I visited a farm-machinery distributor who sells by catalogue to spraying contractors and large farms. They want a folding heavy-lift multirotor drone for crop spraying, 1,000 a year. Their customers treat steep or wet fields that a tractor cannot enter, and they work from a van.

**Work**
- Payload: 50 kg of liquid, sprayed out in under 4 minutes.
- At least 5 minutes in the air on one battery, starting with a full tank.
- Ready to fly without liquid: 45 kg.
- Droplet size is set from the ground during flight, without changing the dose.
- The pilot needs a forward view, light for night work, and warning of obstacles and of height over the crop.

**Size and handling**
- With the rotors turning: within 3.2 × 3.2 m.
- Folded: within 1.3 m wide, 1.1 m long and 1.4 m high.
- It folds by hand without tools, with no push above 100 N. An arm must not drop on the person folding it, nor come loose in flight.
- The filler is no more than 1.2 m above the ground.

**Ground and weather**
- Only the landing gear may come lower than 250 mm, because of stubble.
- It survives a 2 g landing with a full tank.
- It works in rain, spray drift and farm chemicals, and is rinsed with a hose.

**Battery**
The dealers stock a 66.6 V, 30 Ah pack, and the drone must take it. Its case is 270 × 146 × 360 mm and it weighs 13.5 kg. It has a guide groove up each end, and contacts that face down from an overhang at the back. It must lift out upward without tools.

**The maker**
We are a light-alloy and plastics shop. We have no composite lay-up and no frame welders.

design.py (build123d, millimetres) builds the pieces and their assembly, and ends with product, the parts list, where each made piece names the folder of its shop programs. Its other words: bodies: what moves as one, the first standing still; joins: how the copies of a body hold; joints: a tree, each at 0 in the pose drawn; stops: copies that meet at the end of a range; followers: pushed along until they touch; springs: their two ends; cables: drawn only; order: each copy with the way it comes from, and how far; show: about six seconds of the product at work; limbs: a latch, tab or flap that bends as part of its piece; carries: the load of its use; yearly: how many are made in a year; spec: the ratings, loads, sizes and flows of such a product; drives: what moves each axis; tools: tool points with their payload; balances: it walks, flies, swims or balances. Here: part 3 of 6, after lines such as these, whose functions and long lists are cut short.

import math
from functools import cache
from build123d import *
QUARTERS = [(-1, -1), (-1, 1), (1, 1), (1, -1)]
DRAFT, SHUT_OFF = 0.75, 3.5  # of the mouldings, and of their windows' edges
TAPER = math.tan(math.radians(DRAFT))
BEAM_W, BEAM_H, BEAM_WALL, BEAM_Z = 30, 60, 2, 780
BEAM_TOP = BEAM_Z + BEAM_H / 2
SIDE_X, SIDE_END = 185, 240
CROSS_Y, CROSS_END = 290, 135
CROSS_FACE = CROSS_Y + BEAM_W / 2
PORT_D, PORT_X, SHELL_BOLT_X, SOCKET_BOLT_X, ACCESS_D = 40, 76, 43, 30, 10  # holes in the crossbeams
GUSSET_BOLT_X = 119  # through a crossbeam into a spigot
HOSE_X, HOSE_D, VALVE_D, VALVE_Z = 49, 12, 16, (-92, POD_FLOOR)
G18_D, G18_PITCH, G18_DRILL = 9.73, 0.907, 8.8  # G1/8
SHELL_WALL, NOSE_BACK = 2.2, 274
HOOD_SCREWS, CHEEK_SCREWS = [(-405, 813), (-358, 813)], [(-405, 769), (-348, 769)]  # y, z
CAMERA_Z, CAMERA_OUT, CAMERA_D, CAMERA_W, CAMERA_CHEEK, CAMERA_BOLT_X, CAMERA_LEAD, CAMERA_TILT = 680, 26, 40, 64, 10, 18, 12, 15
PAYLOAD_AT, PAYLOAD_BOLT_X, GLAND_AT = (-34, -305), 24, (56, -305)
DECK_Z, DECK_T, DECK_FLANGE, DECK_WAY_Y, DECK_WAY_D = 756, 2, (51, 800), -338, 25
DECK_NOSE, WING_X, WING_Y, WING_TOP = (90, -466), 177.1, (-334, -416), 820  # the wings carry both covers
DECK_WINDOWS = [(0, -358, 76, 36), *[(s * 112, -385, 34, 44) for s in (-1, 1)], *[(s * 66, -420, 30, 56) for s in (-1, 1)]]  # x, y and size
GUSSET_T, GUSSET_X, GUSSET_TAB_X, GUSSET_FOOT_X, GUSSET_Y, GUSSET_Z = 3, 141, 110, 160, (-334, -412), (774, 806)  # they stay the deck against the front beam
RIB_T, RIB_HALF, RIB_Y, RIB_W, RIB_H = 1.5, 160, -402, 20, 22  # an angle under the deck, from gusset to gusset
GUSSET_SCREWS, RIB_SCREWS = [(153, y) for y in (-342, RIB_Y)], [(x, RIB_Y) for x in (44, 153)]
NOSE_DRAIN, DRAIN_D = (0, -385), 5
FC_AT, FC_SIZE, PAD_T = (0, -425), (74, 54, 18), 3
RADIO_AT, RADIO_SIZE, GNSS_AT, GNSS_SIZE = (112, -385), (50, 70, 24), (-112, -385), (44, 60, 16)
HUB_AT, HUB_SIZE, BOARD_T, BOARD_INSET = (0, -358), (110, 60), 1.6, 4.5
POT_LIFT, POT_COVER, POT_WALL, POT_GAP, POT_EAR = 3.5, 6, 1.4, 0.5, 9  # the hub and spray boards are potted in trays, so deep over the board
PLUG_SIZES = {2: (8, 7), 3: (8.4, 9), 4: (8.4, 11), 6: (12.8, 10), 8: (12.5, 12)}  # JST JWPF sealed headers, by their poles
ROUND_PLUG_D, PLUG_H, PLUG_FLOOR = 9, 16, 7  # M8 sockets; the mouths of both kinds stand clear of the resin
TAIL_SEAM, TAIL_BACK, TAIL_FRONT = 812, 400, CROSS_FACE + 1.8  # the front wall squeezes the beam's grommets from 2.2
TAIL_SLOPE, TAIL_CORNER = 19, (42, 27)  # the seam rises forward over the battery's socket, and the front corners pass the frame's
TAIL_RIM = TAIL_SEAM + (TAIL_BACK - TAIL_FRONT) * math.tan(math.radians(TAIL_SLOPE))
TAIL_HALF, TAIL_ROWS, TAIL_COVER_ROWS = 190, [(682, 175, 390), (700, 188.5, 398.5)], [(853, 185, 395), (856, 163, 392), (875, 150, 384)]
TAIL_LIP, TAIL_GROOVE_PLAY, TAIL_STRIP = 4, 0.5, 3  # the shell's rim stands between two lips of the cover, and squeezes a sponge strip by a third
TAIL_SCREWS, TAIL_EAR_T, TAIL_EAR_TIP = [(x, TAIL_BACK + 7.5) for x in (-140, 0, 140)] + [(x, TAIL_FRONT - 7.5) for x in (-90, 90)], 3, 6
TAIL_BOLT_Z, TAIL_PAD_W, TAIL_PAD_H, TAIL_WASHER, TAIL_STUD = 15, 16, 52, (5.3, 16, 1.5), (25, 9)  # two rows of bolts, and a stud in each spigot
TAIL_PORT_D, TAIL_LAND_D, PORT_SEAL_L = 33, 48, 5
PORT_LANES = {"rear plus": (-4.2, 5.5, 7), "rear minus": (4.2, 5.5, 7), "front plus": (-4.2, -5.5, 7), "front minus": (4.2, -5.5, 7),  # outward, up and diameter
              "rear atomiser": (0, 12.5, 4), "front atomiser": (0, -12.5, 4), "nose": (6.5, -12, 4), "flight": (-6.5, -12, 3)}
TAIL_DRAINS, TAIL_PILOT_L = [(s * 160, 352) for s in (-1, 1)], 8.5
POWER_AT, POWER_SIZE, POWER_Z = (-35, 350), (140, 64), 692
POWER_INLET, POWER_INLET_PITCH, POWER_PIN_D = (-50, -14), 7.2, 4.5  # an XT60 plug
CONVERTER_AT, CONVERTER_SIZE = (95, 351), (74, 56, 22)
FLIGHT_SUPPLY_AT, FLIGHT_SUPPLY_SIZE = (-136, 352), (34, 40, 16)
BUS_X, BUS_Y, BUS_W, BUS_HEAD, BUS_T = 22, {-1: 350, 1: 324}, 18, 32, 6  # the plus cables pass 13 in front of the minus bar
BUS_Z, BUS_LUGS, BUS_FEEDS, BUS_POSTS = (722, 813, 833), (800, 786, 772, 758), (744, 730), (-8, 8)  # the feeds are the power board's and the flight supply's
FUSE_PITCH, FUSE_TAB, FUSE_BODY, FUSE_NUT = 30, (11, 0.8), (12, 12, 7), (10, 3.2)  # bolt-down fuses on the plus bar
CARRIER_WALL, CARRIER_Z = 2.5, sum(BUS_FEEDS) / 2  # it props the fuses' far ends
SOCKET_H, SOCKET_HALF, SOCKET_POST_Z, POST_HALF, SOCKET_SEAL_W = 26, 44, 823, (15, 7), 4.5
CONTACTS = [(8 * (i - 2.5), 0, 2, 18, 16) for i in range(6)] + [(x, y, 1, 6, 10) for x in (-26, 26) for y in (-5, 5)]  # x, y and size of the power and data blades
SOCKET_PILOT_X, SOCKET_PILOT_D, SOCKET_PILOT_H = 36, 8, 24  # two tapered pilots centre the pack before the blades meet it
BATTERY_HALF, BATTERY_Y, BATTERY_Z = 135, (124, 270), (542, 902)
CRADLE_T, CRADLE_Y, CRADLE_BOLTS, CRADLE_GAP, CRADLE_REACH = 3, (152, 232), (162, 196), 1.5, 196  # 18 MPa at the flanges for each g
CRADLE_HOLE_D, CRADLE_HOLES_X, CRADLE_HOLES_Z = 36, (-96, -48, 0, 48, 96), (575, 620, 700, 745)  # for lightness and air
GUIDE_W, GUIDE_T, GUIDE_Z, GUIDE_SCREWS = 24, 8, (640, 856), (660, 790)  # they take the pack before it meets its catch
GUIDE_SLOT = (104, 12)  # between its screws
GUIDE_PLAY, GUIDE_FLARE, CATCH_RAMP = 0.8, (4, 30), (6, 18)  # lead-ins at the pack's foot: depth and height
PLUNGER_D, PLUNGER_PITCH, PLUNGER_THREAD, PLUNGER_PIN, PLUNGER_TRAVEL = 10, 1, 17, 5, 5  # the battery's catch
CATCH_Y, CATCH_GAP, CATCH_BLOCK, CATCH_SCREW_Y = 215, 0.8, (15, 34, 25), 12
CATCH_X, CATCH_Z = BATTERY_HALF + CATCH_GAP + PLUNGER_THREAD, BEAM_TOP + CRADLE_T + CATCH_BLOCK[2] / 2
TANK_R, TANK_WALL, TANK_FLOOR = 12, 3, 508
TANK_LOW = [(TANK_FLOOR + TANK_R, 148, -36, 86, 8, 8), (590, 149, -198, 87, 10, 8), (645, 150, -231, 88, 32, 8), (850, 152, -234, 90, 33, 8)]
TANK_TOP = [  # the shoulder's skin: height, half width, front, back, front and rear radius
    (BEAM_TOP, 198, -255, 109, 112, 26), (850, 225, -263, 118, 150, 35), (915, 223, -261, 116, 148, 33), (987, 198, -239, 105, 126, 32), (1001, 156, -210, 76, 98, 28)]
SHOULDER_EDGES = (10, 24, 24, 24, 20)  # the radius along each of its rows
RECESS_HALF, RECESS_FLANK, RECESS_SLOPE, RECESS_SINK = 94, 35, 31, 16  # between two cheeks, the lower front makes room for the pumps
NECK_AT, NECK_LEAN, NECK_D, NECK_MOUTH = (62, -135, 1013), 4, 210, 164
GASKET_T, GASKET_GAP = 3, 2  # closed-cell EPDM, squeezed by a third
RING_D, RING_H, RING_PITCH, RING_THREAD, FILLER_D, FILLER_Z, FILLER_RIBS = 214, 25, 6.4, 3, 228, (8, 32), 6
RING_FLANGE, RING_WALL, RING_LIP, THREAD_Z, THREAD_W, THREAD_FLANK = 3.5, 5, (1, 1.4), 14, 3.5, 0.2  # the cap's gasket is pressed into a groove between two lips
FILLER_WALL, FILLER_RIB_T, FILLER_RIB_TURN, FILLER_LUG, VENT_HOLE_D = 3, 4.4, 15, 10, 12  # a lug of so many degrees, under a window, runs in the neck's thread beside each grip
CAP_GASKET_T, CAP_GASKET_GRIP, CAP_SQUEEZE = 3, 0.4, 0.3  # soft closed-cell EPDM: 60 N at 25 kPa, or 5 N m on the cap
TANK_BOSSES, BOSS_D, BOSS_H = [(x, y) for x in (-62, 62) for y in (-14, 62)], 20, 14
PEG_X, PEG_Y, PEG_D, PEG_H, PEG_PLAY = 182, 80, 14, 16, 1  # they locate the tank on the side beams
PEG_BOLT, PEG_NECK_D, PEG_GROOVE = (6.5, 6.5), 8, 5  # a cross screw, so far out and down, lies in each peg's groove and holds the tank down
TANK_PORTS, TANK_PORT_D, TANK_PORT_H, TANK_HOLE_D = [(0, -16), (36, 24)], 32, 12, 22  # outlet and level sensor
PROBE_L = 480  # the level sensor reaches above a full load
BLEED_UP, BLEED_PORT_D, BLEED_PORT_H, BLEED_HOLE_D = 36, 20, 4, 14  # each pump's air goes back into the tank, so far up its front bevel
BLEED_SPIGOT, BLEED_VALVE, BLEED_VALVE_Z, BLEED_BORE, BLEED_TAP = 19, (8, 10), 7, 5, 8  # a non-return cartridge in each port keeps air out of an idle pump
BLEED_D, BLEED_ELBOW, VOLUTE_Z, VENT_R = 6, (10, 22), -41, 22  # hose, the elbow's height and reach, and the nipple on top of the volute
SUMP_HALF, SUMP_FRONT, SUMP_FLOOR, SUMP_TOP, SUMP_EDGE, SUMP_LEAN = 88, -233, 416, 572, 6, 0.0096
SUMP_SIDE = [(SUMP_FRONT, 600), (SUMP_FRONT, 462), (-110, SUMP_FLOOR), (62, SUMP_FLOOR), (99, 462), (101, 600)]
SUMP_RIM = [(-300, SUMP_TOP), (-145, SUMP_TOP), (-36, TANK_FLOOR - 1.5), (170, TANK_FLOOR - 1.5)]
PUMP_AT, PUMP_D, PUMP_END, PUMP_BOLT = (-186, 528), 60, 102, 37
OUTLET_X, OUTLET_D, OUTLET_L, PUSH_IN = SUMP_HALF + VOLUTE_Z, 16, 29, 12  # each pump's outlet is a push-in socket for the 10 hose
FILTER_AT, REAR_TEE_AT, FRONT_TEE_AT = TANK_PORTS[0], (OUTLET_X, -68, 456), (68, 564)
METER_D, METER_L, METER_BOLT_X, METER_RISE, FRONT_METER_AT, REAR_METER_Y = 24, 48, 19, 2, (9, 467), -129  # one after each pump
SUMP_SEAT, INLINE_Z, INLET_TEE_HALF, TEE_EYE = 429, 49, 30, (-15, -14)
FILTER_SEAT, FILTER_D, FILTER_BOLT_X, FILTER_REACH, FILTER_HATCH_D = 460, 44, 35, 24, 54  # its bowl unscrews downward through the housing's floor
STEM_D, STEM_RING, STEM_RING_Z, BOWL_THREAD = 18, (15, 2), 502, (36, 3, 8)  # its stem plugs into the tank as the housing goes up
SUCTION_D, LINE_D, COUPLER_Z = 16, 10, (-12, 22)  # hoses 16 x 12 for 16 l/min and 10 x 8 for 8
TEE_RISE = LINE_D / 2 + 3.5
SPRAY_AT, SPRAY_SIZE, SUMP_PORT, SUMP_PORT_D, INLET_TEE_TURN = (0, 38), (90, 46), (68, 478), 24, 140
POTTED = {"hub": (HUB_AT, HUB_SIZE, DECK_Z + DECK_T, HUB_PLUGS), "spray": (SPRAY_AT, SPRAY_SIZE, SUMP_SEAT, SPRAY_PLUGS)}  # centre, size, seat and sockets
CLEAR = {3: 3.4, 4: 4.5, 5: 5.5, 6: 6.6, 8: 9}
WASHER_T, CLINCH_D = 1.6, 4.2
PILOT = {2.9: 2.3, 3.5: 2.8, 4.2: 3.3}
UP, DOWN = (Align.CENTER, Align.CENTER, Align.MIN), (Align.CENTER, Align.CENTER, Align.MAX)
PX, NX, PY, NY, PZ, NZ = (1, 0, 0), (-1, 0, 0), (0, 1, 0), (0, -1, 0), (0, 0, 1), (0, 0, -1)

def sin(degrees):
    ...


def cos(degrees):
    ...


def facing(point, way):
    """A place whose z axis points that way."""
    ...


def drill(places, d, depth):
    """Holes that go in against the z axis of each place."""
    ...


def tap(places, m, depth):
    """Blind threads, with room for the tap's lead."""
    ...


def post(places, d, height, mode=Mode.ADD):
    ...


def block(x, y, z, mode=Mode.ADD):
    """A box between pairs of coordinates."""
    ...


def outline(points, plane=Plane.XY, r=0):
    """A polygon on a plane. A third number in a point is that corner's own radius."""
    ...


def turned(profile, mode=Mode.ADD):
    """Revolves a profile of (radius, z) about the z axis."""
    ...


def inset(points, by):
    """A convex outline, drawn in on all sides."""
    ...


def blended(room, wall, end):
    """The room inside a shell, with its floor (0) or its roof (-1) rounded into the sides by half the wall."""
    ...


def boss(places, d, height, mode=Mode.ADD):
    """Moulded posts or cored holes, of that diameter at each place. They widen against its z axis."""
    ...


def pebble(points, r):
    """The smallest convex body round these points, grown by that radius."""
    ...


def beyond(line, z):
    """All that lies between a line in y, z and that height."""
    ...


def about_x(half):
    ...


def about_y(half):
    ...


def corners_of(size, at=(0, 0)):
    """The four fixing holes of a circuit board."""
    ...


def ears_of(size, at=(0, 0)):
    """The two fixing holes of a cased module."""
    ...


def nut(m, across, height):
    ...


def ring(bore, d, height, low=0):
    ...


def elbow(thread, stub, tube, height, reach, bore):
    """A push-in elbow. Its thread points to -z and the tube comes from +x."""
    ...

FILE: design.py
def make_camera():
    """It looks along -y."""
    with BuildPart() as part:
        with BuildSketch(Plane.YZ):
            RectangleRounded(CAMERA_D - 2, CAMERA_D - 4, 14)
        extrude(amount=CAMERA_W / 2, both=True)
        chamfer(part.faces().filter_by(Axis.X).edges(), 1.5)
        drill([facing((0, 1 - CAMERA_D / 2, 0), NY)], 13, 1.5)
        drill([facing((s * CAMERA_W / 2, 0, 0), (s, 0, 0)) for s in (-1, 1)], 4, 8)
    return part.part


def make_payload_socket():
    with BuildPart() as part:
        with BuildSketch():
            SlotOverall(2 * PAYLOAD_BOLT_X + 12, 30)
            with Locations(*[(s * PAYLOAD_BOLT_X, 0) for s in (-1, 1)]):
                Circle(CLEAR[3] / 2, mode=Mode.SUBTRACT)
        extrude(amount=-3)
        post([(0, 0, -14)], 27, 11)
        with PolarLocations(13.5, 12):  # ribs of the locking ring
            with Locations((0, 0, -3)):
                Box(3, 3, 11, align=DOWN)
        post([(0, 0, 0)], 21, 14)
    return part.part


def module_ears():
    return ears_of(RADIO_SIZE, RADIO_AT) + ears_of(GNSS_SIZE, GNSS_AT)


def both_sides(points):
    return [(s * x, y) for s in (-1, 1) for x, y in points]


def deck_screws():
    return both_sides(GUSSET_SCREWS + RIB_SCREWS[:1])


def deck_holes():
    """Centre and diameter of each hole in the deck's floor."""
    return ([(p, CLINCH_D) for p in pot_ears("hub") + module_ears()] + [((s * PORT_X, DECK_WAY_Y), DECK_WAY_D) for s in (-1, 1)]
            + [(p, CLEAR[4]) for p in deck_screws()])


def deck_plan(back, wing):
    """The deck's floor, with tabs that reach so far back and out."""
    edge = -CROSS_FACE - 10
    return about_y([(DECK_FLANGE[0], back), (DECK_FLANGE[0], edge, 3), (CROSS_END + 6, edge, 4), (WING_X - 12, WING_Y[0], 4), (wing, WING_Y[0]), (wing, WING_Y[1]),
                    (WING_X - 12, WING_Y[1], 4), (*DECK_NOSE, 6)])


def deck_flange(face, way, top):
    """The section of a flange that is bent up from the floor, with its outside at face."""
    t, start = DECK_T, face - way * (2 * DECK_T + 1)
    return [(start, DECK_Z), (face, DECK_Z, 2 * t), (face, top), (face - way * t, top), (face - way * t, DECK_Z + t, t), (start, DECK_Z + t)]


def wing_screws():
    return [facing((s * WING_X, y, z), (s, 0, 0)) for s in (-1, 1) for y, z in CHEEK_SCREWS + HOOD_SCREWS]

def make_avionics_deck():
    half, top = DECK_FLANGE
    with BuildPart() as part:
        extrude(outline(deck_plan(-CROSS_FACE - 2 * DECK_T, WING_X - 2 * DECK_T), Plane.XY.offset(DECK_Z)), DECK_T)
        extrude(outline(deck_flange(-CROSS_FACE, 1, top), Plane.YZ), half, both=True)
        for s in (-1, 1):
            extrude(outline(deck_flange(s * WING_X, s, WING_TOP), Plane.XZ.offset(-WING_Y[0])), WING_Y[0] - WING_Y[1])
        for x, y, *size in DECK_WINDOWS:
            with BuildSketch(Plane.XY.offset(DECK_Z)):
                with Locations((x, y)):
                    RectangleRounded(*size, 8)
            extrude(amount=DECK_T, mode=Mode.SUBTRACT)
        for (x, y), d in deck_holes():
            post([(x, y, DECK_Z)], d, DECK_T, Mode.SUBTRACT)
        drill([facing((s * SHELL_BOLT_X, -CROSS_FACE, BEAM_Z), PY) for s in (-1, 1)], CLEAR[5], DECK_T)
        drill(wing_screws(), CLINCH_D, DECK_T)
    return part.part


def angle_section(corner, u, v, t):
    """Sheet bent square round that outside corner, with legs of these signed lengths."""
    (x, y), i, j = corner, math.copysign(t, u), math.copysign(t, v)
    return [(x, y, 2 * t), (x + u, y), (x + u, y + j), (x + i, y + j, t), (x + i, y + v), (x, y + v)]


def gusset_web():
    """Its outline in y and z, between the two bends."""
    front, (toe, top), heel, low = GUSSET_Y[1], GUSSET_Z, -CROSS_FACE - 2 * GUSSET_T, DECK_Z + DECK_T + 2 * GUSSET_T
    return [(heel, low), (front, low), (front, toe), (heel - 6, top), (heel, top)]


@cache
def make_deck_gusset():
    """A web, with a tab on the front beam and a foot on the deck."""
    (back, front), t, floor = GUSSET_Y, GUSSET_T, DECK_Z + DECK_T
    with BuildPart() as part:
        extrude(outline(gusset_web(), Plane.YZ.offset(GUSSET_X - t)), t)
        extrude(outline(angle_section((GUSSET_X, -CROSS_FACE), GUSSET_TAB_X - GUSSET_X, -2 * t - 1, t), Plane.XY.offset(floor + 2 * t)), GUSSET_Z[1] - floor - 2 * t)
        extrude(outline(angle_section((GUSSET_X - t, floor), GUSSET_FOOT_X - GUSSET_X + t, 2 * t + 1, t), Plane.XZ.offset(-back)), back - front)
        drill([facing((GUSSET_BOLT_X, -CROSS_FACE, BEAM_Z), PY)], CLEAR[5], t)
        post([(x, y, floor) for x, y in GUSSET_SCREWS], CLEAR[4], t, Mode.SUBTRACT)
    return part.part


def make_deck_gusset_mirrored():
    return mirror(make_deck_gusset(), Plane.YZ)


def make_deck_rib():
    with BuildPart() as part:
        extrude(outline(angle_section((RIB_Y + RIB_W / 2, DECK_Z), -RIB_W, -RIB_H, RIB_T), Plane.YZ), RIB_HALF, both=True)
        drill([(x, y, DECK_Z) for x, y in both_sides(RIB_SCREWS)], CLEAR[4], RIB_T)
    return part.part


def module(size, ears=True, fins=0):
    """A cased electronic unit, with a row of sockets on each side."""
    x, y, z = size
    with BuildPart() as part:
        with BuildSketch():
            RectangleRounded(x, y, 4)
        extrude(amount=z)
        chamfer(part.faces().sort_by(Axis.Z)[-1].edges(), 1)
        with Locations((0, 0, z / 2 - 1)):
            with GridLocations(x, 13, 2, int(y // 16)):
                Box(8, 10, 5, mode=Mode.SUBTRACT)
        if fins:
            with Locations((0, 0, z)):
                with GridLocations((x - 12) / fins, 1, fins, 1):
                    Box(3, y - 10, 5, align=DOWN, mode=Mode.SUBTRACT)
        if ears:
            with BuildSketch():
                RectangleRounded(16, y + 20, 4)
                with Locations(*ears_of(size)):
                    Circle(1.7, mode=Mode.SUBTRACT)
            extrude(amount=2)
    return part.part


def make_flight_controller():
    return module(FC_SIZE, ears=False)


def make_radio():
    return module(RADIO_SIZE, fins=6)


def make_satellite_receiver():
    return module(GNSS_SIZE)


def make_converter():
    return module(CONVERTER_SIZE, fins=9)


def make_flight_supply():
    return module(FLIGHT_SUPPLY_SIZE)


def make_damping_pad():
    with BuildPart() as part:
        with BuildSketch():
            RectangleRounded(FC_SIZE[0] - 4, FC_SIZE[1] - 4, 4)
        extrude(amount=PAD_T)
    return part.part


def board(size, pins=()):
    with BuildPart() as part:
        with BuildSketch():
            Rectangle(*size)
            with Locations(*corners_of(size)):
                Circle(1.6, mode=Mode.SUBTRACT)
        extrude(amount=BOARD_T)
        for x, y in pins:
            drill([(x, y, BOARD_T)], POWER_PIN_D, BOARD_T)
    return part.part


def make_hub_board():
    return board(HUB_SIZE)


def power_pins():
    """Minus and plus."""
    return [(POWER_INLET[0] + s * POWER_INLET_PITCH / 2, POWER_INLET[1]) for s in (-1, 1)]


def make_power_board():
    return board(POWER_SIZE, power_pins())


def make_spray_board():
    return board(SPRAY_SIZE)


def pot_ears(which):
    (x, y), size, seat, plugs = POTTED[which]
    return [(x + s * (size[0] / 2 + POT_EAR), y) for s in (-1, 1)]


def pot_block(which, margin, low, top, lean, mode=Mode.ADD):
    """So much larger than the board on each side, between two heights above the tray's seat. Its sides lean in (1) or out (-1)."""
    (x, y), size, seat, plugs = POTTED[which]
    section = [(x + i * (size[0] / 2 + margin), y + j * (size[1] / 2 + margin)) for i, j in QUARTERS]
    extrude(outline(section, Plane.XY.offset(seat + low), margin + 0.5), top - low, taper=lean * DRAFT, mode=mode)


def potted_board(which):
    centre, size, seat, plugs = POTTED[which]
    return Pos(*centre, seat + POT_LIFT)


def board_sockets(which):
    """The kind, poles and place of each."""
    return [(kind, poles, potted_board(which) * Pos(*point, BOARD_T)) for kind, poles, point in POTTED[which][3].values()]


@cache
def board_socket(kind, poles, hollow=True):
    with BuildPart() as part:
        with BuildSketch():
            Circle(ROUND_PLUG_D / 2) if kind == "Round" else RectangleRounded(*PLUG_SIZES[poles], 2)
        extrude(amount=PLUG_H)
        if hollow:
            mouth = part.faces().sort_by(Axis.Z)[-1]
            with BuildSketch(mouth):
                Circle(ROUND_PLUG_D / 2 - 1.2) if kind == "Round" else RectangleRounded(*[side - 2 for side in PLUG_SIZES[poles]], 1)
            extrude(amount=PLUG_FLOOR - PLUG_H, mode=Mode.SUBTRACT)
    return part.part


@cache
def potting_tray(which):
    centre, size, seat, plugs = POTTED[which]
    pegs, rim = [(x, y, seat) for x, y in corners_of(size, centre)], POT_LIFT + BOARD_T + POT_COVER + 1
    with BuildPart() as part:
        pot_block(which, POT_GAP + POT_WALL + 0.2, 0, rim, 1)
        with BuildSketch(Plane.XY.offset(seat)):
            with Locations(centre):
                SlotOverall(size[0] + 2 * POT_EAR + 10, 10)
            with Locations(*pot_ears(which)):
                Circle(CLEAR[3] / 2, mode=Mode.SUBTRACT)
        extrude(amount=2)
        pot_block(which, POT_GAP, POT_WALL, rim, -1, Mode.SUBTRACT)
        post(pegs, 4.6, POT_LIFT)
        post(pegs, 2.8, POT_LIFT + 2.5)
    return part.part


def potting(which):
    with BuildPart() as part:
        pot_block(which, POT_GAP, POT_WALL, POT_LIFT + BOARD_T + POT_COVER, -1)
        add([potting_tray(which), potted_board(which) * board(POTTED[which][1])], mode=Mode.SUBTRACT)
        add([place * board_socket(kind, poles, False) for kind, poles, place in board_sockets(which)], mode=Mode.SUBTRACT)
    return part.part


def make_potting_tray():
    return potting_tray("spray")


def make_hub_tray():
    return potting_tray("hub")


def tail_front(z):
    return TAIL_FRONT + (TAIL_RIM - z) * TAPER


def tail_plan(half, back, front):
    return about_y([(half - TAIL_CORNER[0], front), (half, front + TAIL_CORNER[1]), (half, back - 10), (half - 14, back)])


def tail_row(z, half, back, front, wall, rise):
    return outline(inset(tail_plan(half, back, front), wall), Plane.XY.offset(z + rise * wall), 6 - wall)


def tail_rim(out, rise):
    """The sloping seam's outline, so much larger and higher."""
    points = [(x, (y - TAIL_BACK) / cos(TAIL_SLOPE)) for x, y in inset(tail_plan(TAIL_HALF, TAIL_BACK, TAIL_FRONT), -out)]
    return outline(points, Plane(Pos(0, TAIL_BACK, TAIL_SEAM + rise) * Rot(-TAIL_SLOPE, 0, 0)), 8 + out)


def lofted(*sections):
    return Solid.make_loft([section.wire() for section in sections], ruled=True)


def tail_body(wall):
    return blended(lofted(*[tail_row(*row, tail_front(row[0]), wall, rise) for row, rise in zip(TAIL_ROWS, (1, 0.4))], tail_rim(-wall, 0)), wall, 0)


def tail_seam_line(drop):
    """So far under the shell's rim, in y and z."""
    return [(y, z - drop) for y, z in ((TAIL_FRONT - 60, TAIL_RIM), (TAIL_FRONT, TAIL_RIM), (TAIL_BACK, TAIL_SEAM), (TAIL_BACK + 60, TAIL_SEAM))]


def tail_screws(rise=0):
    """So far above where the ears of shell and cover meet."""
    return [Pos(x, y, (TAIL_SEAM if y > TAIL_BACK else TAIL_RIM) - TAIL_LIP + rise) * Rot(0, 0, 180 * (y < TAIL_BACK)) for x, y in TAIL_SCREWS]


def tail_ears(height, root, lean=DRAFT):
    """They reach so far back from their screws."""
    with BuildPart() as part:
        for place in tail_screws():
            extrude(outline([(-8, -root), (8, -root), (8, TAIL_EAR_TIP, 5), (-8, TAIL_EAR_TIP, 5)], Plane(place)), height, taper=lean)
    return part.part


def tail_bolts(y):
    return [facing((s * SHELL_BOLT_X, y, BEAM_Z + k * TAIL_BOLT_Z), NY) for s in (-1, 1) for k in (-1, 1)]


def tail_studs(y):
    return [facing((s * GUSSET_BOLT_X, y, BEAM_Z), NY) for s in (-1, 1)]


def tail_ports(y):
    return [facing((s * PORT_X, y, BEAM_Z), NY) for s in (-1, 1)]


def socket_neck(margin, y):
    """Round the posts of the battery's socket, facing the back."""
    with BuildSketch(Plane((0, y, SOCKET_POST_Z), x_dir=NX, z_dir=PY)) as sketch:
        RectangleRounded(2 * (BUS_X + POST_HALF[0] + margin), 2 * (POST_HALF[1] + margin), 0.5 + margin)
    return sketch.sketch


def converter_ears():
    return ears_of(CONVERTER_SIZE, CONVERTER_AT) + ears_of(FLIGHT_SUPPLY_SIZE, FLIGHT_SUPPLY_AT)


def tail_fixings():
    return [Pos(x, y, POWER_Z) for x, y in corners_of(POWER_SIZE, POWER_AT) + converter_ears()]


def make_tail_shell():
    """A closed tub. Pads on its front wall bear on the rear beam, and lands on the seals round the ports and the socket."""
    fixings, through = tail_fixings(), TAIL_FRONT - CROSS_FACE + 4
    with BuildPart() as part:
        add([tail_body(0), tail_ears(-TAIL_EAR_T, 8.5)])
        boss(tail_bolts(CROSS_FACE), TAIL_PAD_W, through - 2)
        for place in tail_studs(CROSS_FACE):
            with BuildSketch(Plane.XZ.offset(-CROSS_FACE)):
                with Locations((place.position.X, BEAM_Z)):
                    SlotOverall(TAIL_PAD_H, TAIL_PAD_W, rotation=90)
            extrude(amount=2 - through)
        boss(tail_ports(TAIL_FRONT), TAIL_LAND_D, 2)
        extrude(socket_neck(SOCKET_SEAL_W + 0.5, TAIL_FRONT), 2)
        add(tail_body(SHELL_WALL), mode=Mode.SUBTRACT)
        boss(fixings, 6.4, POWER_Z - TAIL_ROWS[0][0] - 1)
        drill(fixings, PILOT[2.9], TAIL_PILOT_L)
        drill(tail_screws(), CLEAR[4], TAIL_EAR_T)
        drill(tail_bolts(CROSS_FACE) + tail_studs(CROSS_FACE), CLEAR[5], through)
        drill(tail_ports(CROSS_FACE), TAIL_PORT_D, through)
        extrude(socket_neck(0.7, CROSS_FACE), through, taper=SHUT_OFF, mode=Mode.SUBTRACT)
        post([(x, y, TAIL_ROWS[0][0]) for x, y in TAIL_DRAINS], DRAIN_D, SHELL_WALL, Mode.SUBTRACT)
    return part.part


def tail_dome(wall):
    """The cover above its rim."""
    start, front = -SHELL_WALL - TAIL_GROOVE_PLAY, TAIL_FRONT + SHELL_WALL + TAIL_GROOVE_PLAY
    rows = [tail_row(*row, front + (row[0] - TAIL_RIM) * 2 * TAPER, wall, rise) for row, rise in zip(TAIL_COVER_ROWS, (-0.8, -0.8, -1))]
    return blended(lofted(*[tail_rim(start - wall + 0.4, -2 * TAIL_LIP)] * (wall > 0), tail_rim(start - wall, GASKET_GAP + 1), *rows), wall, -1)


def tail_groove():
    outer, inner, low = TAIL_GROOVE_PLAY, -SHELL_WALL - TAIL_GROOVE_PLAY, -2 * TAIL_LIP
    return lofted(tail_rim(outer + 0.15, low), tail_rim(outer, GASKET_GAP)) - lofted(tail_rim(inner - 0.15, low), tail_rim(inner, GASKET_GAP))


def tail_cover_room():
    return [tail_dome(SHELL_WALL), tail_groove(), beyond(tail_seam_line(TAIL_LIP), 700)]


def make_tail_cover():
    with BuildPart() as part:
        add([tail_dome(0), lofted(tail_rim(SHELL_WALL + 0.15, -2 * TAIL_LIP), tail_rim(SHELL_WALL, GASKET_GAP + SHELL_WALL)), tail_ears(TAIL_EAR_T, 6)])
        add(tail_cover_room(), mode=Mode.SUBTRACT)
        drill(tail_screws(TAIL_EAR_T), CLEAR[4], TAIL_EAR_T)
    return part.part


def make_tail_gasket():
    outer, low = (TAIL_STRIP - SHELL_WALL) / 2, GASKET_GAP - TAIL_STRIP
    return lofted(tail_rim(outer, low), tail_rim(outer, GASKET_GAP)) - lofted(tail_rim(outer - TAIL_STRIP, low), tail_rim(outer - TAIL_STRIP, GASKET_GAP))


def make_socket_gasket():
    with BuildPart() as part:
        with BuildSketch():
            RectangleRounded(*[2 * (half + SOCKET_SEAL_W) for half in (BUS_X + POST_HALF[0], POST_HALF[1])], SOCKET_SEAL_W)
            Rectangle(2 * (BUS_X + POST_HALF[0]), 2 * POST_HALF[1], mode=Mode.SUBTRACT)
        extrude(amount=GASKET_T)
    return part.part


def port_seal(sx):
    """Putty round the leads in the tail's port on that side."""
    with BuildPart() as part:
        post([facing((sx * PORT_X, TAIL_FRONT + 0.5, BEAM_Z), PY)], TAIL_PORT_D, PORT_SEAL_L)
        for name, (out, up, d) in PORT_LANES.items():
            if name != "flight" or sx < 0:
                post([facing((sx * (PORT_X + out), TAIL_FRONT, BEAM_Z + up), PY)], d, 2 * PORT_SEAL_L, Mode.SUBTRACT)
    return part.part


@cache
def make_drain_valve():
    """Its umbrella lies on the outside of the floor, and its barb on the inside."""
    r = DRAIN_D / 2
    with BuildPart() as part:
        turned([(0, -1.5), (2, -1.5), (6, -0.4), (6, 0), (r, 0), (r, SHELL_WALL), (r + 0.7, SHELL_WALL), (1, SHELL_WALL + 3), (0, SHELL_WALL + 3)])
        with PolarLocations(r + 0.7, 3):  # the water passes down these flutes
            Box(4, 2, SHELL_WALL + 3, align=UP, mode=Mode.SUBTRACT)
    return part.part


def bus_holes():
    """Across, height and diameter of each hole in a bus bar."""
    return [(0, z, 6) for z in BUS_LUGS + BUS_FEEDS] + [(0, CARRIER_Z, 3)] + [(x, SOCKET_POST_Z, CLEAR[6]) for x in BUS_POSTS]


@cache
def make_bus_bar():
    low, neck, top = BUS_Z
    with BuildPart() as part:
        with BuildSketch():
            add(outline(about_y([(BUS_W / 2, low), (BUS_W / 2, neck), (BUS_HEAD / 2, neck), (BUS_HEAD / 2, top)]), r=3))
            for x, z, d in bus_holes():
                with Locations((x, z)):
                    Circle(d / 2, mode=Mode.SUBTRACT)
        extrude(amount=BUS_T)
    return part.part


@cache
def make_bolt_fuse():
    """Its tabs lie on z = 0, with their holes at the origin and along x."""
    with BuildPart() as part:
        with BuildSketch():
            with Locations((FUSE_PITCH / 2, 0)):
                RectangleRounded(FUSE_PITCH + FUSE_TAB[0], FUSE_TAB[0], 2)
            with Locations((0, 0), (FUSE_PITCH, 0)):
                Circle(3.2, mode=Mode.SUBTRACT)
        extrude(amount=FUSE_TAB[1])
        with Locations((FUSE_PITCH / 2, 0, 0)):
            Box(*FUSE_BODY, align=UP)
    return part.part


def make_fuse_carrier():
    """It hugs the plus bar from the front, and holds a nut under the far tab of each fuse. Its origin is on the bar's back, and x points to the nuts."""
    side, half, (across, thick) = BUS_W / 2 + 0.2, abs(BUS_FEEDS[0] - CARRIER_Z), FUSE_NUT
    back, floor, reach = Plane.XY.offset(-BUS_T - CARRIER_WALL), Plane.XY.offset(-BUS_T), half + 9
    with BuildPart() as part:
        extrude(outline(about_x([(-side - CARRIER_WALL, reach), (FUSE_PITCH + 9, reach)]), back, 2), CARRIER_WALL)
        for s in (-1, 1):
            extrude(outline(about_x([(s * side, reach - 2), (s * (side + CARRIER_WALL), reach - 2)]), floor), BUS_T - 0.3, taper=DRAFT)
        nuts = [Pos(FUSE_PITCH, s * half, -0.3) for s in (-1, 1)]
        boss(nuts, 2 * half + 1.6, BUS_T - 0.3)
        for place in nuts:
            with BuildSketch(Plane.XY.offset(-thick)):
                with Locations((FUSE_PITCH, place.position.Y)):
                    RegularPolygon(across / 2 + 0.1, 6, major_radius=False)
            extrude(amount=thick, taper=-DRAFT, mode=Mode.SUBTRACT)
        drill([(x, s * half, 0) for x in (0, FUSE_PITCH) for s in (-1, 1)], CLEAR[6], BUS_T + CARRIER_WALL)
        drill([(0, 0, 0)], CLEAR[3], BUS_T + CARRIER_WALL)
    return part.part


def bus_posts(out=0):
    return [facing((s * BUS_X + x, BUS_Y[s] + out, SOCKET_POST_Z), PY) for s in (-1, 1) for x in BUS_POSTS]


def make_battery_socket():
    top = BEAM_TOP + SOCKET_H
    with BuildPart() as part:
        block((-SOCKET_HALF, SOCKET_HALF), (CROSS_Y - BEAM_W / 2, TAIL_FRONT - GASKET_GAP), (BEAM_TOP, top))
        chamfer(part.edges().group_by(Axis.Z)[-1], 1)
        for s in (-1, 1):
            block((s * BUS_X - POST_HALF[0], s * BUS_X + POST_HALF[0]), (CROSS_FACE - 1, BUS_Y[s]), (SOCKET_POST_Z - POST_HALF[1], SOCKET_POST_Z + POST_HALF[1]))
        for x, y, *size in CONTACTS:  # the blades are dead while the pack is out
            with Locations((x, CROSS_Y + y, top)):
                Box(*size, align=UP)
        pilots = [Pos(s * SOCKET_PILOT_X, CROSS_Y, top) for s in (-1, 1)]
        post(pilots, SOCKET_PILOT_D, SOCKET_PILOT_H - 6)
        with Locations(*[pilot * Pos(0, 0, SOCKET_PILOT_H - 6) for pilot in pilots]):
            Cone(SOCKET_PILOT_D / 2, 1, 6, align=UP)
        drill(bus_posts(), 6, 12)
        post([(s * SOCKET_BOLT_X, CROSS_Y, BEAM_TOP) for s in (-1, 1)], 5, 13, Mode.SUBTRACT)
    return part.part


# ======== Battery

def make_battery():
    (low, top), middle, seat = BATTERY_Z, sum(CRADLE_Y) / 2, BEAM_TOP + SOCKET_H + 0.5
    with BuildPart() as part:
        block((-BATTERY_HALF, BATTERY_HALF), BATTERY_Y, BATTERY_Z)
        fillet(part.edges().filter_by(Axis.Z), 12)
        chamfer(part.faces().filter_by(Axis.Z).edges(), 4)
        with Locations((0, BATTERY_Y[1], 650)):
            with GridLocations(20, 1, 11, 1):  # cooling ribs
                Box(10, 6, 170, mode=Mode.SUBTRACT)
        floor, half, (flare, rise) = BATTERY_HALF + CRADLE_GAP - GUIDE_T - GUIDE_PLAY, GUIDE_W / 2 + GUIDE_PLAY, GUIDE_FLARE
        for s in (-1, 1):  # grooves for the guides, with flared mouths
            block((s * floor, s * BATTERY_HALF), (middle - half, middle + half), (low, top - 40), Mode.SUBTRACT)
            mouth = [(s * x, middle + side * (half + more), z) for more, z in ((flare, low), (0, low + rise)) for x in (floor - more, BATTERY_HALF) for side in (-1, 1)]
            ConvexPolyhedron(mouth, mode=Mode.SUBTRACT)
        ramp = [(BATTERY_HALF, low), (BATTERY_HALF, low + CATCH_RAMP[1]), (BATTERY_HALF - CATCH_RAMP[0], low)]  # it pushes the catch back as the pack goes in
        extrude(outline(ramp, Plane.XZ.offset(-CATCH_Y)), PLUNGER_PIN, both=True, mode=Mode.SUBTRACT)
        extrude(outline([(BATTERY_Y[1] - 1, seat), (CROSS_FACE - 2, seat), (CROSS_FACE - 2, top - 30), (BATTERY_Y[1] - 1, top - 8)], Plane.YZ), SOCKET_HALF + 4, both=True)
        for x, y, thick, wide, high in CONTACTS:  # the live contacts lie deep in slots
            with Locations((x, CROSS_Y + y, seat)):
                Box(thick + 0.6, wide + 0.8, high + 1, align=UP, mode=Mode.SUBTRACT)
        with Locations(*[facing((s * SOCKET_PILOT_X, CROSS_Y, seat), NZ) for s in (-1, 1)]):
            CounterSinkHole(SOCKET_PILOT_D / 2 + 0.1, SOCKET_PILOT_D / 2 + 2, SOCKET_PILOT_H + 1, 60)
        grip = [(80, top - 1), (66, top + 42, 14), (-66, top + 42, 14), (-80, top - 1), (-62, top - 1), (-54, top + 28, 6), (54, top + 28, 6), (62, top - 1)]
        extrude(outline(grip, Plane.XZ.offset(-middle)), 12, both=True)
        drill([(104, middle, top)], 16, 1.5)  # the switch
        drill([facing((BATTERY_HALF, CATCH_Y, CATCH_Z), PX)], PLUNGER_PIN + 2, PLUNGER_TRAVEL + 1)  # for the catch
    return part.part


def make_battery_cradle():
    inner, floor, reach, r = BATTERY_HALF + CRADLE_GAP, BATTERY_Z[0], CRADLE_REACH, CRADLE_T
    half = [(inner + CRADLE_T, floor - CRADLE_T, 2 * r), (inner + CRADLE_T, BEAM_TOP, r), (reach, BEAM_TOP), (reach, BEAM_TOP + CRADLE_T), (inner, BEAM_TOP + CRADLE_T, 2 * r), (inner, floor, r)]
    middle = sum(CRADLE_Y) / 2
    with BuildPart() as part:
        extrude(outline(about_y(half), Plane.XZ.offset(-middle)), middle - CRADLE_Y[0], both=True)
        drill([(s * SIDE_X, y, BEAM_TOP + CRADLE_T) for s in (-1, 1) for y in CRADLE_BOLTS], CLEAR[5], CRADLE_T)
        drill(guide_screws(), 3.8, CRADLE_T)
        drill(cradle_holes(), CRADLE_HOLE_D, CRADLE_T)
        drill(catch_screws(BEAM_TOP), CLEAR[4], CRADLE_T)
    return part.part


def cradle_holes():
    middle, wall = sum(CRADLE_Y) / 2, BATTERY_HALF + CRADLE_GAP + CRADLE_T
    return [facing((x, middle, BATTERY_Z[0] - CRADLE_T), NZ) for x in CRADLE_HOLES_X] + [facing((s * wall, middle, z), (s, 0, 0)) for s in (-1, 1) for z in CRADLE_HOLES_Z]


def guide_screws():
    return [facing((s * (BATTERY_HALF + CRADLE_GAP + CRADLE_T), sum(CRADLE_Y) / 2, z), (s, 0, 0)) for s in (-1, 1) for z in GUIDE_SCREWS]


@cache
def make_battery_guide():
    low, top = GUIDE_Z
    with BuildPart() as part:
        with BuildSketch():
            add(outline(about_y([(GUIDE_W / 2, low), (GUIDE_W / 2, top - 20), (GUIDE_W / 2 - 6, top)]), r=2))
            with Locations(*[(0, z) for z in GUIDE_SCREWS]):
                Circle(PILOT[3.5] / 2, mode=Mode.SUBTRACT)
            with Locations((0, sum(GUIDE_SCREWS) / 2)):
                SlotOverall(*GUIDE_SLOT, rotation=90, mode=Mode.SUBTRACT)
        extrude(amount=GUIDE_T)
    return part.part


def catch_screws(z):
    return [facing((CATCH_X - 5, CATCH_Y + s * CATCH_SCREW_Y, z), NZ) for s in (-1, 1)]


def make_catch_block():
    (thick, long, high), seat = CATCH_BLOCK, BEAM_TOP + CRADLE_T
    with BuildPart() as part:
        block((CATCH_X - thick, CATCH_X), (CATCH_Y - long / 2, CATCH_Y + long / 2), (seat, seat + high))
        drill([facing((CATCH_X, CATCH_Y, CATCH_Z), PX)], PLUNGER_D, thick)
        tap(catch_screws(seat), 4, 9)
    return part.part


def make_plunger_body():
    with BuildPart() as part:
        add(nut(PLUNGER_PIN + 0.06, 13, 6))
        add(ring(PLUNGER_PIN + 0.06, PLUNGER_D, PLUNGER_THREAD, -PLUNGER_THREAD))
    return part.part


def make_plunger_pin():
    r, tip = PLUNGER_PIN / 2, -PLUNGER_THREAD - PLUNGER_TRAVEL
    with BuildPart() as part:
        turned([(0, tip), (r - 0.8, tip), (r, tip + 0.8), (r, 6.3), (6.5, 6.3), (6.5, 14, 4), (10.5, 18, 2), (10.5, 22, 2), (5, 26.3, 6), (0, 26.3)])
    return part.part


# ======== Tank and pumps

NECK = Pos(*NECK_AT) * Rot(0, NECK_LEAN, 0)


def tank_trunk(r):
    return pebble([(x, y, z) for z, half, front, back, a, b in TANK_LOW for x, y in about_y([(half - a, front), (half, front + a), (half, back - b), (half - b, back)])], r)


def tank_shoulder(wall):
    """The room's rows move in and up by these shares of the wall."""
    shares = [(0.6 * wall, wall), (wall, 0.2 * wall), (wall, -0.2 * wall), (0.8 * wall, -0.75 * wall), (0.2 * wall, -wall)]
    with BuildPart() as part:
        add(lofted(*[outline(about_y([(half - by, front + by, a - by), (half - by, back - by, b - by)]), Plane.XY.offset(z + up))
                     for (z, half, front, back, a, b), (by, up) in zip(TANK_TOP, shares)]))
        for row, (by, up), r in zip(TANK_TOP, shares, SHOULDER_EDGES):
            fillet(part.edges().filter_by_position(Axis.Z, row[0] + up - 0.1, row[0] + up + 0.1), r - wall)
    return part.part


def recess_floors():
    """Under the tank and on its front, each with x down the slope and z outward."""
    (z0, y0), (z1, y1) = [(row[0], row[2]) for row in TANK_LOW[1:3]]
    down = Vector(0, y0 - y1, z0 - z1).normalized()
    return [Plane((0, TANK_LOW[0][2], TANK_FLOOR), x_dir=(0, cos(RECESS_SLOPE), -sin(RECESS_SLOPE)), z_dir=(0, -sin(RECESS_SLOPE), -cos(RECESS_SLOPE))),
            Plane((0, y0, z0), x_dir=down, z_dir=(0, down.Z, -down.Y)).offset(TANK_R - RECESS_SINK)]


def tank_recess(wall):
    half = RECESS_HALF + wall * math.tan(math.radians(RECESS_FLANK / 2))
    section = about_y([(half, -wall, TANK_R + wall), (half + 80 * cos(RECESS_FLANK), 80 * sin(RECESS_FLANK) - wall)])
    with BuildPart() as part:
        for floor in recess_floors():
            extrude(outline(section, Plane(floor.origin, x_dir=floor.y_dir, z_dir=floor.x_dir)), 240, both=True)
    return part.part


@cache
def tank_body(wall=0):
    """The tank's outside, or with a wall the room in it."""
    with BuildPart() as neck:
        turned([(0, -60), (NECK_D / 2 + 6 - wall, -60), (NECK_D / 2 - wall, -wall, 7 - wall), (0, -wall)])
    with BuildPart() as part:
        add(tank_trunk(TANK_R - wall) - tank_recess(wall))
        for body in (tank_shoulder(wall), NECK * neck.part):
            add(body)
            if wall:  # the wall runs round the hollow corners, where it is a little thinner
                fillet(part.edges(Select.NEW), wall + 0.7)
    return part.part


def bleed_seats():
    """In the tank's front recess, one over each pump, with x down the slope."""
    return [Pos(s * OUTLET_X, 0, 0) * Location(recess_floors()[1]) * Pos(-BLEED_UP, 0, 0) for s in (-1, 1)]


def make_tank():
    with BuildPart() as part:
        add(tank_body())
        add(tank_body(TANK_WALL), mode=Mode.SUBTRACT)
        drill([Pos(0, 0, 10) * Pos(*NECK_AT)], NECK_MOUTH, 22)
        post([(x, y, TANK_FLOOR) for x, y in TANK_PORTS], TANK_HOLE_D, 2 * TANK_WALL, Mode.SUBTRACT)
        drill(bleed_seats(), BLEED_HOLE_D, 2 * TANK_WALL)
    return part.part


@cache
def make_tank_boss():
    with BuildPart() as part:
        turned([(0, 0), (BOSS_D / 2, 0), (BOSS_D / 2, -3), (BOSS_D / 2 - 3, -BOSS_H), (0, -BOSS_H)])
        post([(0, 0, -BOSS_H)], PILOT[4.2], BOSS_H - 2.5, Mode.SUBTRACT)
    return part.part


@cache
def make_tank_peg():
    r, neck, top, low = PEG_D / 2, PEG_NECK_D / 2, PEG_GROOVE / 2 - PEG_BOLT[1], -PEG_GROOVE / 2 - PEG_BOLT[1]
    with BuildPart() as part:
        turned([(0, 0), (r, 0), (r, top), (neck, top), (neck, low), (r, low), (r, 4 - PEG_H), (r - 2.5, -PEG_H), (0, -PEG_H)])
    return part.part


def weld_port(bore, lead, hole, d, height):
    """Spun into a hole in the tank's wall."""
    r, spigot = bore / 2, hole / 2 - 0.2
    mouth = [(r + lead, -height), (r, 2 * lead - height)] if lead else [(r, -height)]
    with BuildPart() as part:
        turned([(r, TANK_WALL), (spigot, TANK_WALL), (spigot, 0), (d / 2, 0), (d / 2, 1 - height), (d / 2 - 1, -height), *mouth])
    return part.part


def make_tank_port():
    """Tapped M16 x 1.5."""
    return weld_port(16, 0, TANK_HOLE_D, TANK_PORT_D, TANK_PORT_H)


def make_outlet_port():
    return weld_port(STEM_D + 0.2, 1, TANK_HOLE_D, TANK_PORT_D, TANK_PORT_H)


@cache
def make_bleed_port():
    """Tapped G1/8. The valve lies against a shoulder in its long spigot."""
    r, spigot, mouth = BLEED_PORT_D / 2, BLEED_HOLE_D / 2 - 0.2, facing((0, 0, -BLEED_PORT_H), NZ)
    with BuildPart() as part:
        turned([(BLEED_BORE / 2, BLEED_SPIGOT), (spigot, BLEED_SPIGOT), (spigot, 0), (r, 0), (r, 1 - BLEED_PORT_H), (r - 1, -BLEED_PORT_H), (BLEED_BORE / 2, -BLEED_PORT_H)])
        drill([mouth], BLEED_VALVE[0], BLEED_PORT_H + BLEED_VALVE_Z + BLEED_VALVE[1])
        drill([mouth], G18_DRILL, BLEED_PORT_H + BLEED_VALVE_Z)
        drill([mouth], G18_D, BLEED_TAP)
    return part.part


@cache
def make_bleed_valve():
    with BuildPart() as part:
        add(ring(BLEED_BORE - 1, *BLEED_VALVE))
        chamfer(part.edges().group_by(Axis.Z)[-1].sort_by(SortBy.RADIUS)[-1], 0.4)
    return part.part

def thread_rib(root, crest, z, spans):
    """A coarse right-hand rib from radius root to crest, which is at height z over the x axis. It runs between each pair of angles."""
    foot, tip = THREAD_W / 2 + THREAD_FLANK / 2, THREAD_W / 2 + THREAD_FLANK * (0.5 - abs(crest - root))
    with BuildPart() as part:
        for first, last in spans:
            low = z + RING_PITCH * first / 360
            path = Helix(RING_PITCH, RING_PITCH * (last - first) / 360, root, center=(0, 0, low)).rotate(Axis.Z, first)
            section = outline([(root, -foot), (crest, -tip), (crest, tip), (root, foot)], Plane.XZ.rotated((0, 0, first)))
            sweep(Pos(0, 0, low) * section, path, is_frenet=True)
    return part.part


def ring_room():
    inside = RING_D / 2 - RING_WALL
    with BuildPart() as part:
        turned([(0, 0), (NECK_MOUTH / 2, 0), (NECK_MOUTH / 2 + 0.1, RING_FLANGE), (inside - RING_H * TAPER, RING_FLANGE, 2), (inside, RING_H + RING_LIP[1]), (0, RING_H + RING_LIP[1])])
    return part.part


def make_neck_ring():
    """Welded onto the tank's neck."""
    r, (lip, depth) = RING_D / 2, RING_LIP
    with BuildPart() as part:
        turned([(0, 0), (r - 2, 0), (r, 2), (r, RING_H + depth), (0, RING_H + depth)])
        add(ring(RING_D - 2 * (RING_WALL - lip), RING_D - 2 * lip, depth, RING_H), mode=Mode.SUBTRACT)
        add(ring_room(), mode=Mode.SUBTRACT)
        add(thread_rib(r - 0.5, r + RING_THREAD, THREAD_Z, [(a, a + 90) for a in range(0, 360, 90)]))
    return part.part


def make_cap_gasket():
    return ring(RING_D - 2 * (RING_WALL - RING_LIP[0]) - CAP_GASKET_GRIP, RING_D - 2 * RING_LIP[0] + CAP_GASKET_GRIP, CAP_GASKET_T, RING_H)


def cap_room():
    (low, top), r, bore = FILLER_Z, FILLER_D / 2, RING_D / 2 + RING_THREAD + 0.5
    seat = RING_H + (1 - CAP_SQUEEZE) * CAP_GASKET_T
    with BuildPart() as part:
        turned([(0, low - 1), (bore + 0.3, low - 1), (bore, seat, 1), (r - 13, seat, 2), (r - 20, top, 4), (VENT_HOLE_D, top + 4), (0, top + 4)])
    return part.part


def cap_lugs():
    return [(a - FILLER_LUG / 2, a + FILLER_LUG / 2) for a in range(2 * FILLER_RIB_TURN, 360, 360 // FILLER_RIBS)]


def cap_windows():
    """One over each lug, outside the seal."""
    r, top = RING_D / 2, FILLER_Z[1] + 2
    with BuildPart() as part:
        for first, last in cap_lugs():
            low = THREAD_Z - THREAD_W + 0.45 + RING_PITCH * (first + last) / 720
            section = [(r + 0.3, low), (r + RING_THREAD + 0.9, low), (r + RING_THREAD + 1.3, top), (r - 1.1, top)]
            with BuildPart(mode=Mode.PRIVATE) as arc:
                revolve(outline(section, Plane.XZ.rotated((0, 0, first - 2))), Axis.Z, FILLER_LUG + 4)
                half = r * sin(FILLER_LUG / 2) + 0.6
                extrude(outline(about_y([(half, low - 1), (half + (top - low) * sin(SHUT_OFF), top + 1)]), Plane.YZ.rotated((0, 0, (first + last) / 2))), FILLER_D, mode=Mode.INTERSECT)
            add(arc.part)
    return part.part


def make_filler_cap():
    (low, top), r, bore = FILLER_Z, FILLER_D / 2, RING_D / 2 + RING_THREAD + 0.5
    shoulder = RING_H + (1 - CAP_SQUEEZE) * CAP_GASKET_T + FILLER_WALL
    grip = [(r + 4, low), (r + 3.5, top - 8), (r, top + 5), (r - 4, top + 7), (r - 26, top + 7), (r - 42, top + 2), (r - 42, low)]
    with BuildPart() as part:
        turned([(0, low), (r + 0.3, low), (r, shoulder, 2), (r - 12, shoulder, 2), (r - 19, top + FILLER_WALL, 7), (VENT_HOLE_D, top + 7), (VENT_HOLE_D - 1, top + 8), (0, top + 8)])
        for k in range(FILLER_RIBS):
            turn = Rot(0, 0, FILLER_RIB_TURN + k * 360 / FILLER_RIBS)
            ConvexPolyhedron([(turn * Pos(x, s * (FILLER_RIB_T / 2 - (z - low) * TAPER), z)).position for x, z in grip for s in (-1, 1)])
        add([cap_room(), cap_windows()], mode=Mode.SUBTRACT)
        add(thread_rib(bore + 1, bore - RING_THREAD, THREAD_Z - THREAD_W + 0.45, cap_lugs()))
        post([(0, 0, top)], VENT_HOLE_D, 10, Mode.SUBTRACT)
    return part.part


def make_vent_valve():
    with BuildPart() as part:
        turned([(2, -8), (5.5, -8), (6.3, -6), (6.3, 0), (10, 0), (10, 4, 2), (2, 4)])
    return part.part


def make_strainer():
    r = NECK_MOUTH / 2
    with BuildPart() as part:
        turned([(0, -70), (r - 14, -70), (r - 1, -1), (r - 1, 0), (r + 4, 0), (r + 4, 2), (r - 2.5, 2), (r - 2.5, -1), (r - 15, -69), (0, -69)])
    return part.part


def make_level_sensor():
    with BuildPart() as part:
        add(Pos(0, 0, -8) * nut(2, 22, 8))
        turned([(0, -22), (6, -22), (6, -4), (8, -4), (8, 14), (4, 14), (4, PROBE_L), (0, PROBE_L)])
    return part.part


@cache
def make_bleed_elbow():
    return elbow(G18_D, 6, BLEED_D, *BLEED_ELBOW, bore=4)


def pump_place(s):
    """On the outside of the housing's wall, with z outward."""
    return Location(Plane((s * SUMP_HALF, *PUMP_AT), x_dir=(0, s, 0), z_dir=(s, 0, 0)))


def pump_bolts(z):
    return [pump_place(s) * Pos(k * PUMP_BOLT, 0, z) for s in (-1, 1) for k in (-1, 1)]


def tee_seats():
    """The front tee lies on the housing's front wall, the rear one on a post inside."""
    return [Location(Plane((FRONT_TEE_AT[0], SUMP_FRONT, FRONT_TEE_AT[1]), x_dir=PX, z_dir=NY)), Pos(*REAR_TEE_AT)]


def tee_screws(out):
    return [p * Pos(*TEE_EYE, out) for p in tee_seats()]


def coupler_seats():
    """The rear hoses plug in here from outside."""
    return [facing((s * SUMP_HALF, REAR_TEE_AT[1], REAR_TEE_AT[2] + TEE_RISE), (s, 0, 0)) for s in (-1, 1)]


def meter_seats():
    """The front pair's meter lies across under the pumps, the rear pair's in line with its tee."""
    return [Pos(FRONT_METER_AT[0], PUMP_AT[0], FRONT_METER_AT[1] - METER_RISE) * Rot(0, 0, -90), Pos(OUTLET_X, REAR_METER_Y, REAR_TEE_AT[2] + TEE_RISE - METER_RISE)]


def inline_screws(out):
    """The filter's, and the flowmeters'."""
    return [seat * Pos(s * half, 0, out) for seat, half in ((Pos(*FILTER_AT, FILTER_SEAT), FILTER_BOLT_X), *[(seat, METER_BOLT_X) for seat in meter_seats()]) for s in (-1, 1)]


def sump_wall(z):
    """The upright walls thicken downward, which is the core's draft."""
    return SHELL_WALL + (SUMP_TOP - z) * SUMP_LEAN


def sump_body(side, half, r):
    """A prism across x with round edges. Its half width may change with height."""
    return pebble([(s * (half(z) - r), y, z) for s in (-1, 1) for y, z in inset(side, r)], r)


def sump_room():
    side = inset(SUMP_SIDE, SHELL_WALL)
    side[:2] = [(SUMP_FRONT + sump_wall(z), z) for y, z in side[:2]]
    return [sump_body(side, lambda z: SUMP_HALF - sump_wall(z), SUMP_EDGE - SHELL_WALL), beyond(SUMP_RIM, 640)]


def sump_wells():
    """Cored from below: for the screws that go up into the tank's bosses, and under the tall posts."""
    with BuildPart() as part:
        boss([(x, y, TANK_FLOOR - BOSS_H - 3) for x, y in TANK_BOSSES], 9, TANK_FLOOR - BOSS_H - SUMP_FLOOR)
        for place in tee_screws(-13)[1:] + inline_screws(-13)[:2] + inline_screws(-13)[3:]:
            boss([place], 3.5, place.position.Z - SUMP_FLOOR + 1)
    return part.part


def make_pump_housing():
    pillars = [Pos(x, y, TANK_FLOOR - BOSS_H) for x, y in TANK_BOSSES]
    floor_screws, board_screws = inline_screws(0) + tee_screws(0)[1:], [Pos(x, y, SUMP_SEAT) for x, y in pot_ears("spray")]
    with BuildPart() as part:
        add(sump_body(SUMP_SIDE, lambda z: SUMP_HALF, SUMP_EDGE))
        add(sump_room(), mode=Mode.SUBTRACT)
        for seats, d in ((pillars, 13), (floor_screws, 7.5), (board_screws, 6.4)):
            for seat in seats:
                boss([seat], d, seat.position.Z - SUMP_FLOOR - 1)
        add(sump_body(SUMP_SIDE, lambda z: SUMP_HALF, SUMP_EDGE), mode=Mode.INTERSECT)
        add(sump_wells(), mode=Mode.SUBTRACT)
        drill(pillars, 4.6, 4)
        drill(board_screws, PILOT[2.9], 10.8)
        drill(floor_screws, PILOT[3.5], 10.8)
        drill(pump_bolts(0) + tee_screws(0)[:1], CLEAR[3], 4)
        drill([pump_place(s) for s in (-1, 1)], PUMP_D + 1, 4)
        drill([facing((SUMP_PORT[0], SUMP_FRONT, SUMP_PORT[1]), NY)], SUMP_PORT_D, 4)
        drill(coupler_seats(), 16.2, 4)
        post([(*FILTER_AT, SUMP_FLOOR)], FILTER_HATCH_D, 4, Mode.SUBTRACT)  # it also drains the housing
    return part.part


@cache
def make_pump():
    """Only the motor's end cap stands outside the wall. The outlet points to -y, and the vent to +y."""
    r, out = PUMP_D / 2, PUMP_END - SUMP_HALF
    with BuildPart() as part:
        turned([(0, -SUMP_HALF + INLET_TEE_HALF - 14), (6, -SUMP_HALF + INLET_TEE_HALF - 14), (6, -54), (r - 12, -52), (r - 12, -30), (r, -26), (r, 3), (r - 10, out, 4), (0, out)])
        with BuildSketch():
            SlotOverall(2 * PUMP_BOLT + 12, 24)
            with Locations((-PUMP_BOLT, 0), (PUMP_BOLT, 0)):
                Circle(1.9, mode=Mode.SUBTRACT)
        extrude(amount=3)
        post([facing((0, 0, VOLUTE_Z), NY)], OUTLET_D, OUTLET_L)
        post([facing((0, 0, VOLUTE_Z), PY)], BLEED_D + 4, VENT_R)
        post([(0, 0, -48)], 31, 13, Mode.SUBTRACT)
        post([(0, 0, -SUMP_HALF)], 8, SUMP_HALF - 47, Mode.SUBTRACT)
        post([facing((0, 0, VOLUTE_Z), NY)], LINE_D - 2, OUTLET_L, Mode.SUBTRACT)
        with Locations(facing((0, -OUTLET_L, VOLUTE_Z), NY)):
            CounterSinkHole(LINE_D / 2, LINE_D / 2 + 0.5, PUSH_IN, 90)
        post([facing((0, 0, VOLUTE_Z), PY)], BLEED_D - 2, VENT_R, Mode.SUBTRACT)
        drill([facing((0, VENT_R, VOLUTE_Z), PY)], BLEED_D, 5)
        post([(0, 0, -36)], 6.06, 47, Mode.SUBTRACT)
        post([(0, 0, -22.2)], 24.6, 28.4, Mode.SUBTRACT)
    return part.part


@cache
def make_pump_impeller():
    with BuildPart() as part:
        turned([(0, -38), (15, -38), (15, -36), (3, -36), (3, -22), (12, -22), (12, 6), (3, 6), (3, 10), (0, 10)])
        with Locations((0, 0, -38)):
            with PolarLocations(9.5, 6):
                Box(10, 1.5, 9, align=DOWN, rotation=(0, 0, 20))
    return part.part


def tee(run, branch, half, eye):
    """A push-in tee. The run lies along x and the branch points to -y."""
    with BuildPart() as part:
        post([facing((-half, 0, 0), PX)], run + 7, 2 * half)
        post([facing((0, 0, 0), NY)], branch + 6, half)
        if eye:
            block((TEE_EYE[0] - 5, 0), (TEE_EYE[1] - 5, 0), (-run / 2 - 3.5, -run / 2 + 0.5))
            post([(*TEE_EYE, -run)], 3.8, run, Mode.SUBTRACT)
        ends, side = [facing((half, 0, 0), PX), facing((-half, 0, 0), NX)], [facing((0, -half, 0), NY)]
        drill(ends[:1], run - 3, 2 * half)
        drill(side, branch - 3.5, half)
        drill(ends, run, 14)
        drill(side, branch, 14)
    return part.part


def make_inlet_tee():
    return tee(HOSE_D, SUCTION_D, INLET_TEE_HALF, False)


@cache
def make_line_tee():
    return tee(LINE_D, LINE_D, 28, True)


@cache
def make_hose_coupler():
    r, (low, top) = LINE_D / 2, COUPLER_Z
    with BuildPart() as part:
        turned([(r, low), (8, low), (8, 0), (r + 3.5, 0), (r + 3.5, top - 3), (r + 2, top - 3), (r + 2, top), (r, top), (r, top - 14), (r - 1, top - 14), (r - 1, low + 14), (r, low + 14)])
        add(nut(16, 19, 5))
    return part.part


def inline_foot(half):
    with BuildSketch() as sketch:
        SlotOverall(2 * half + 10, 18)
        with Locations((-half, 0), (half, 0)):
            Circle(1.9, mode=Mode.SUBTRACT)
    return sketch.sketch


def make_line_filter():
    """The head, with its stem up into the tank and its outlet toward -y."""
    (groove, cord), (thread_d, pitch, thread_l), r = STEM_RING, BOWL_THREAD, STEM_D / 2
    shoulder, seal, top, line = [z - FILTER_SEAT for z in (TANK_FLOOR - TANK_PORT_H - 2, STEM_RING_Z, TANK_FLOOR, SUMP_SEAT + INLINE_Z)]
    with BuildPart() as part:
        extrude(inline_foot(FILTER_BOLT_X), 3)
        turned([(0, 0), (FILTER_D / 2, 0), (FILTER_D / 2, shoulder, 4), (r, shoulder), (r, top - 1), (r - 1, top), (0, top)])
        post([facing((0, 0, line), NY)], SUCTION_D + 5, FILTER_REACH)
        add(ring(groove, STEM_D, 1.4 * cord, seal - 0.7 * cord), mode=Mode.SUBTRACT)
        for d, height in ((thread_d, thread_l + 0.5), (22, shoulder - 5), (SUCTION_D - 4, top)):
            post([(0, 0, 0)], d, height, Mode.SUBTRACT)
        post([facing((0, 0, line), NY)], SUCTION_D - 4, FILTER_REACH, Mode.SUBTRACT)
        drill([facing((0, -FILTER_REACH, line), NY)], SUCTION_D, 12)
    return part.part


def make_filter_bowl():
    """It holds the mesh, and has a fin to turn it by."""
    (thread_d, pitch, thread_l), r, low = BOWL_THREAD, FILTER_D / 2, SUMP_FLOOR - FILTER_SEAT
    with BuildPart() as part:
        turned([(0, low + 12), (r, low + 12, 4), (r, 0), (thread_d / 2, 0), (thread_d / 2, thread_l), (r - 7, thread_l), (r - 7, low + 15), (0, low + 15)])
        block((4 - r, r - 4), (-3, 3), (low, low + 12))
    return part.part
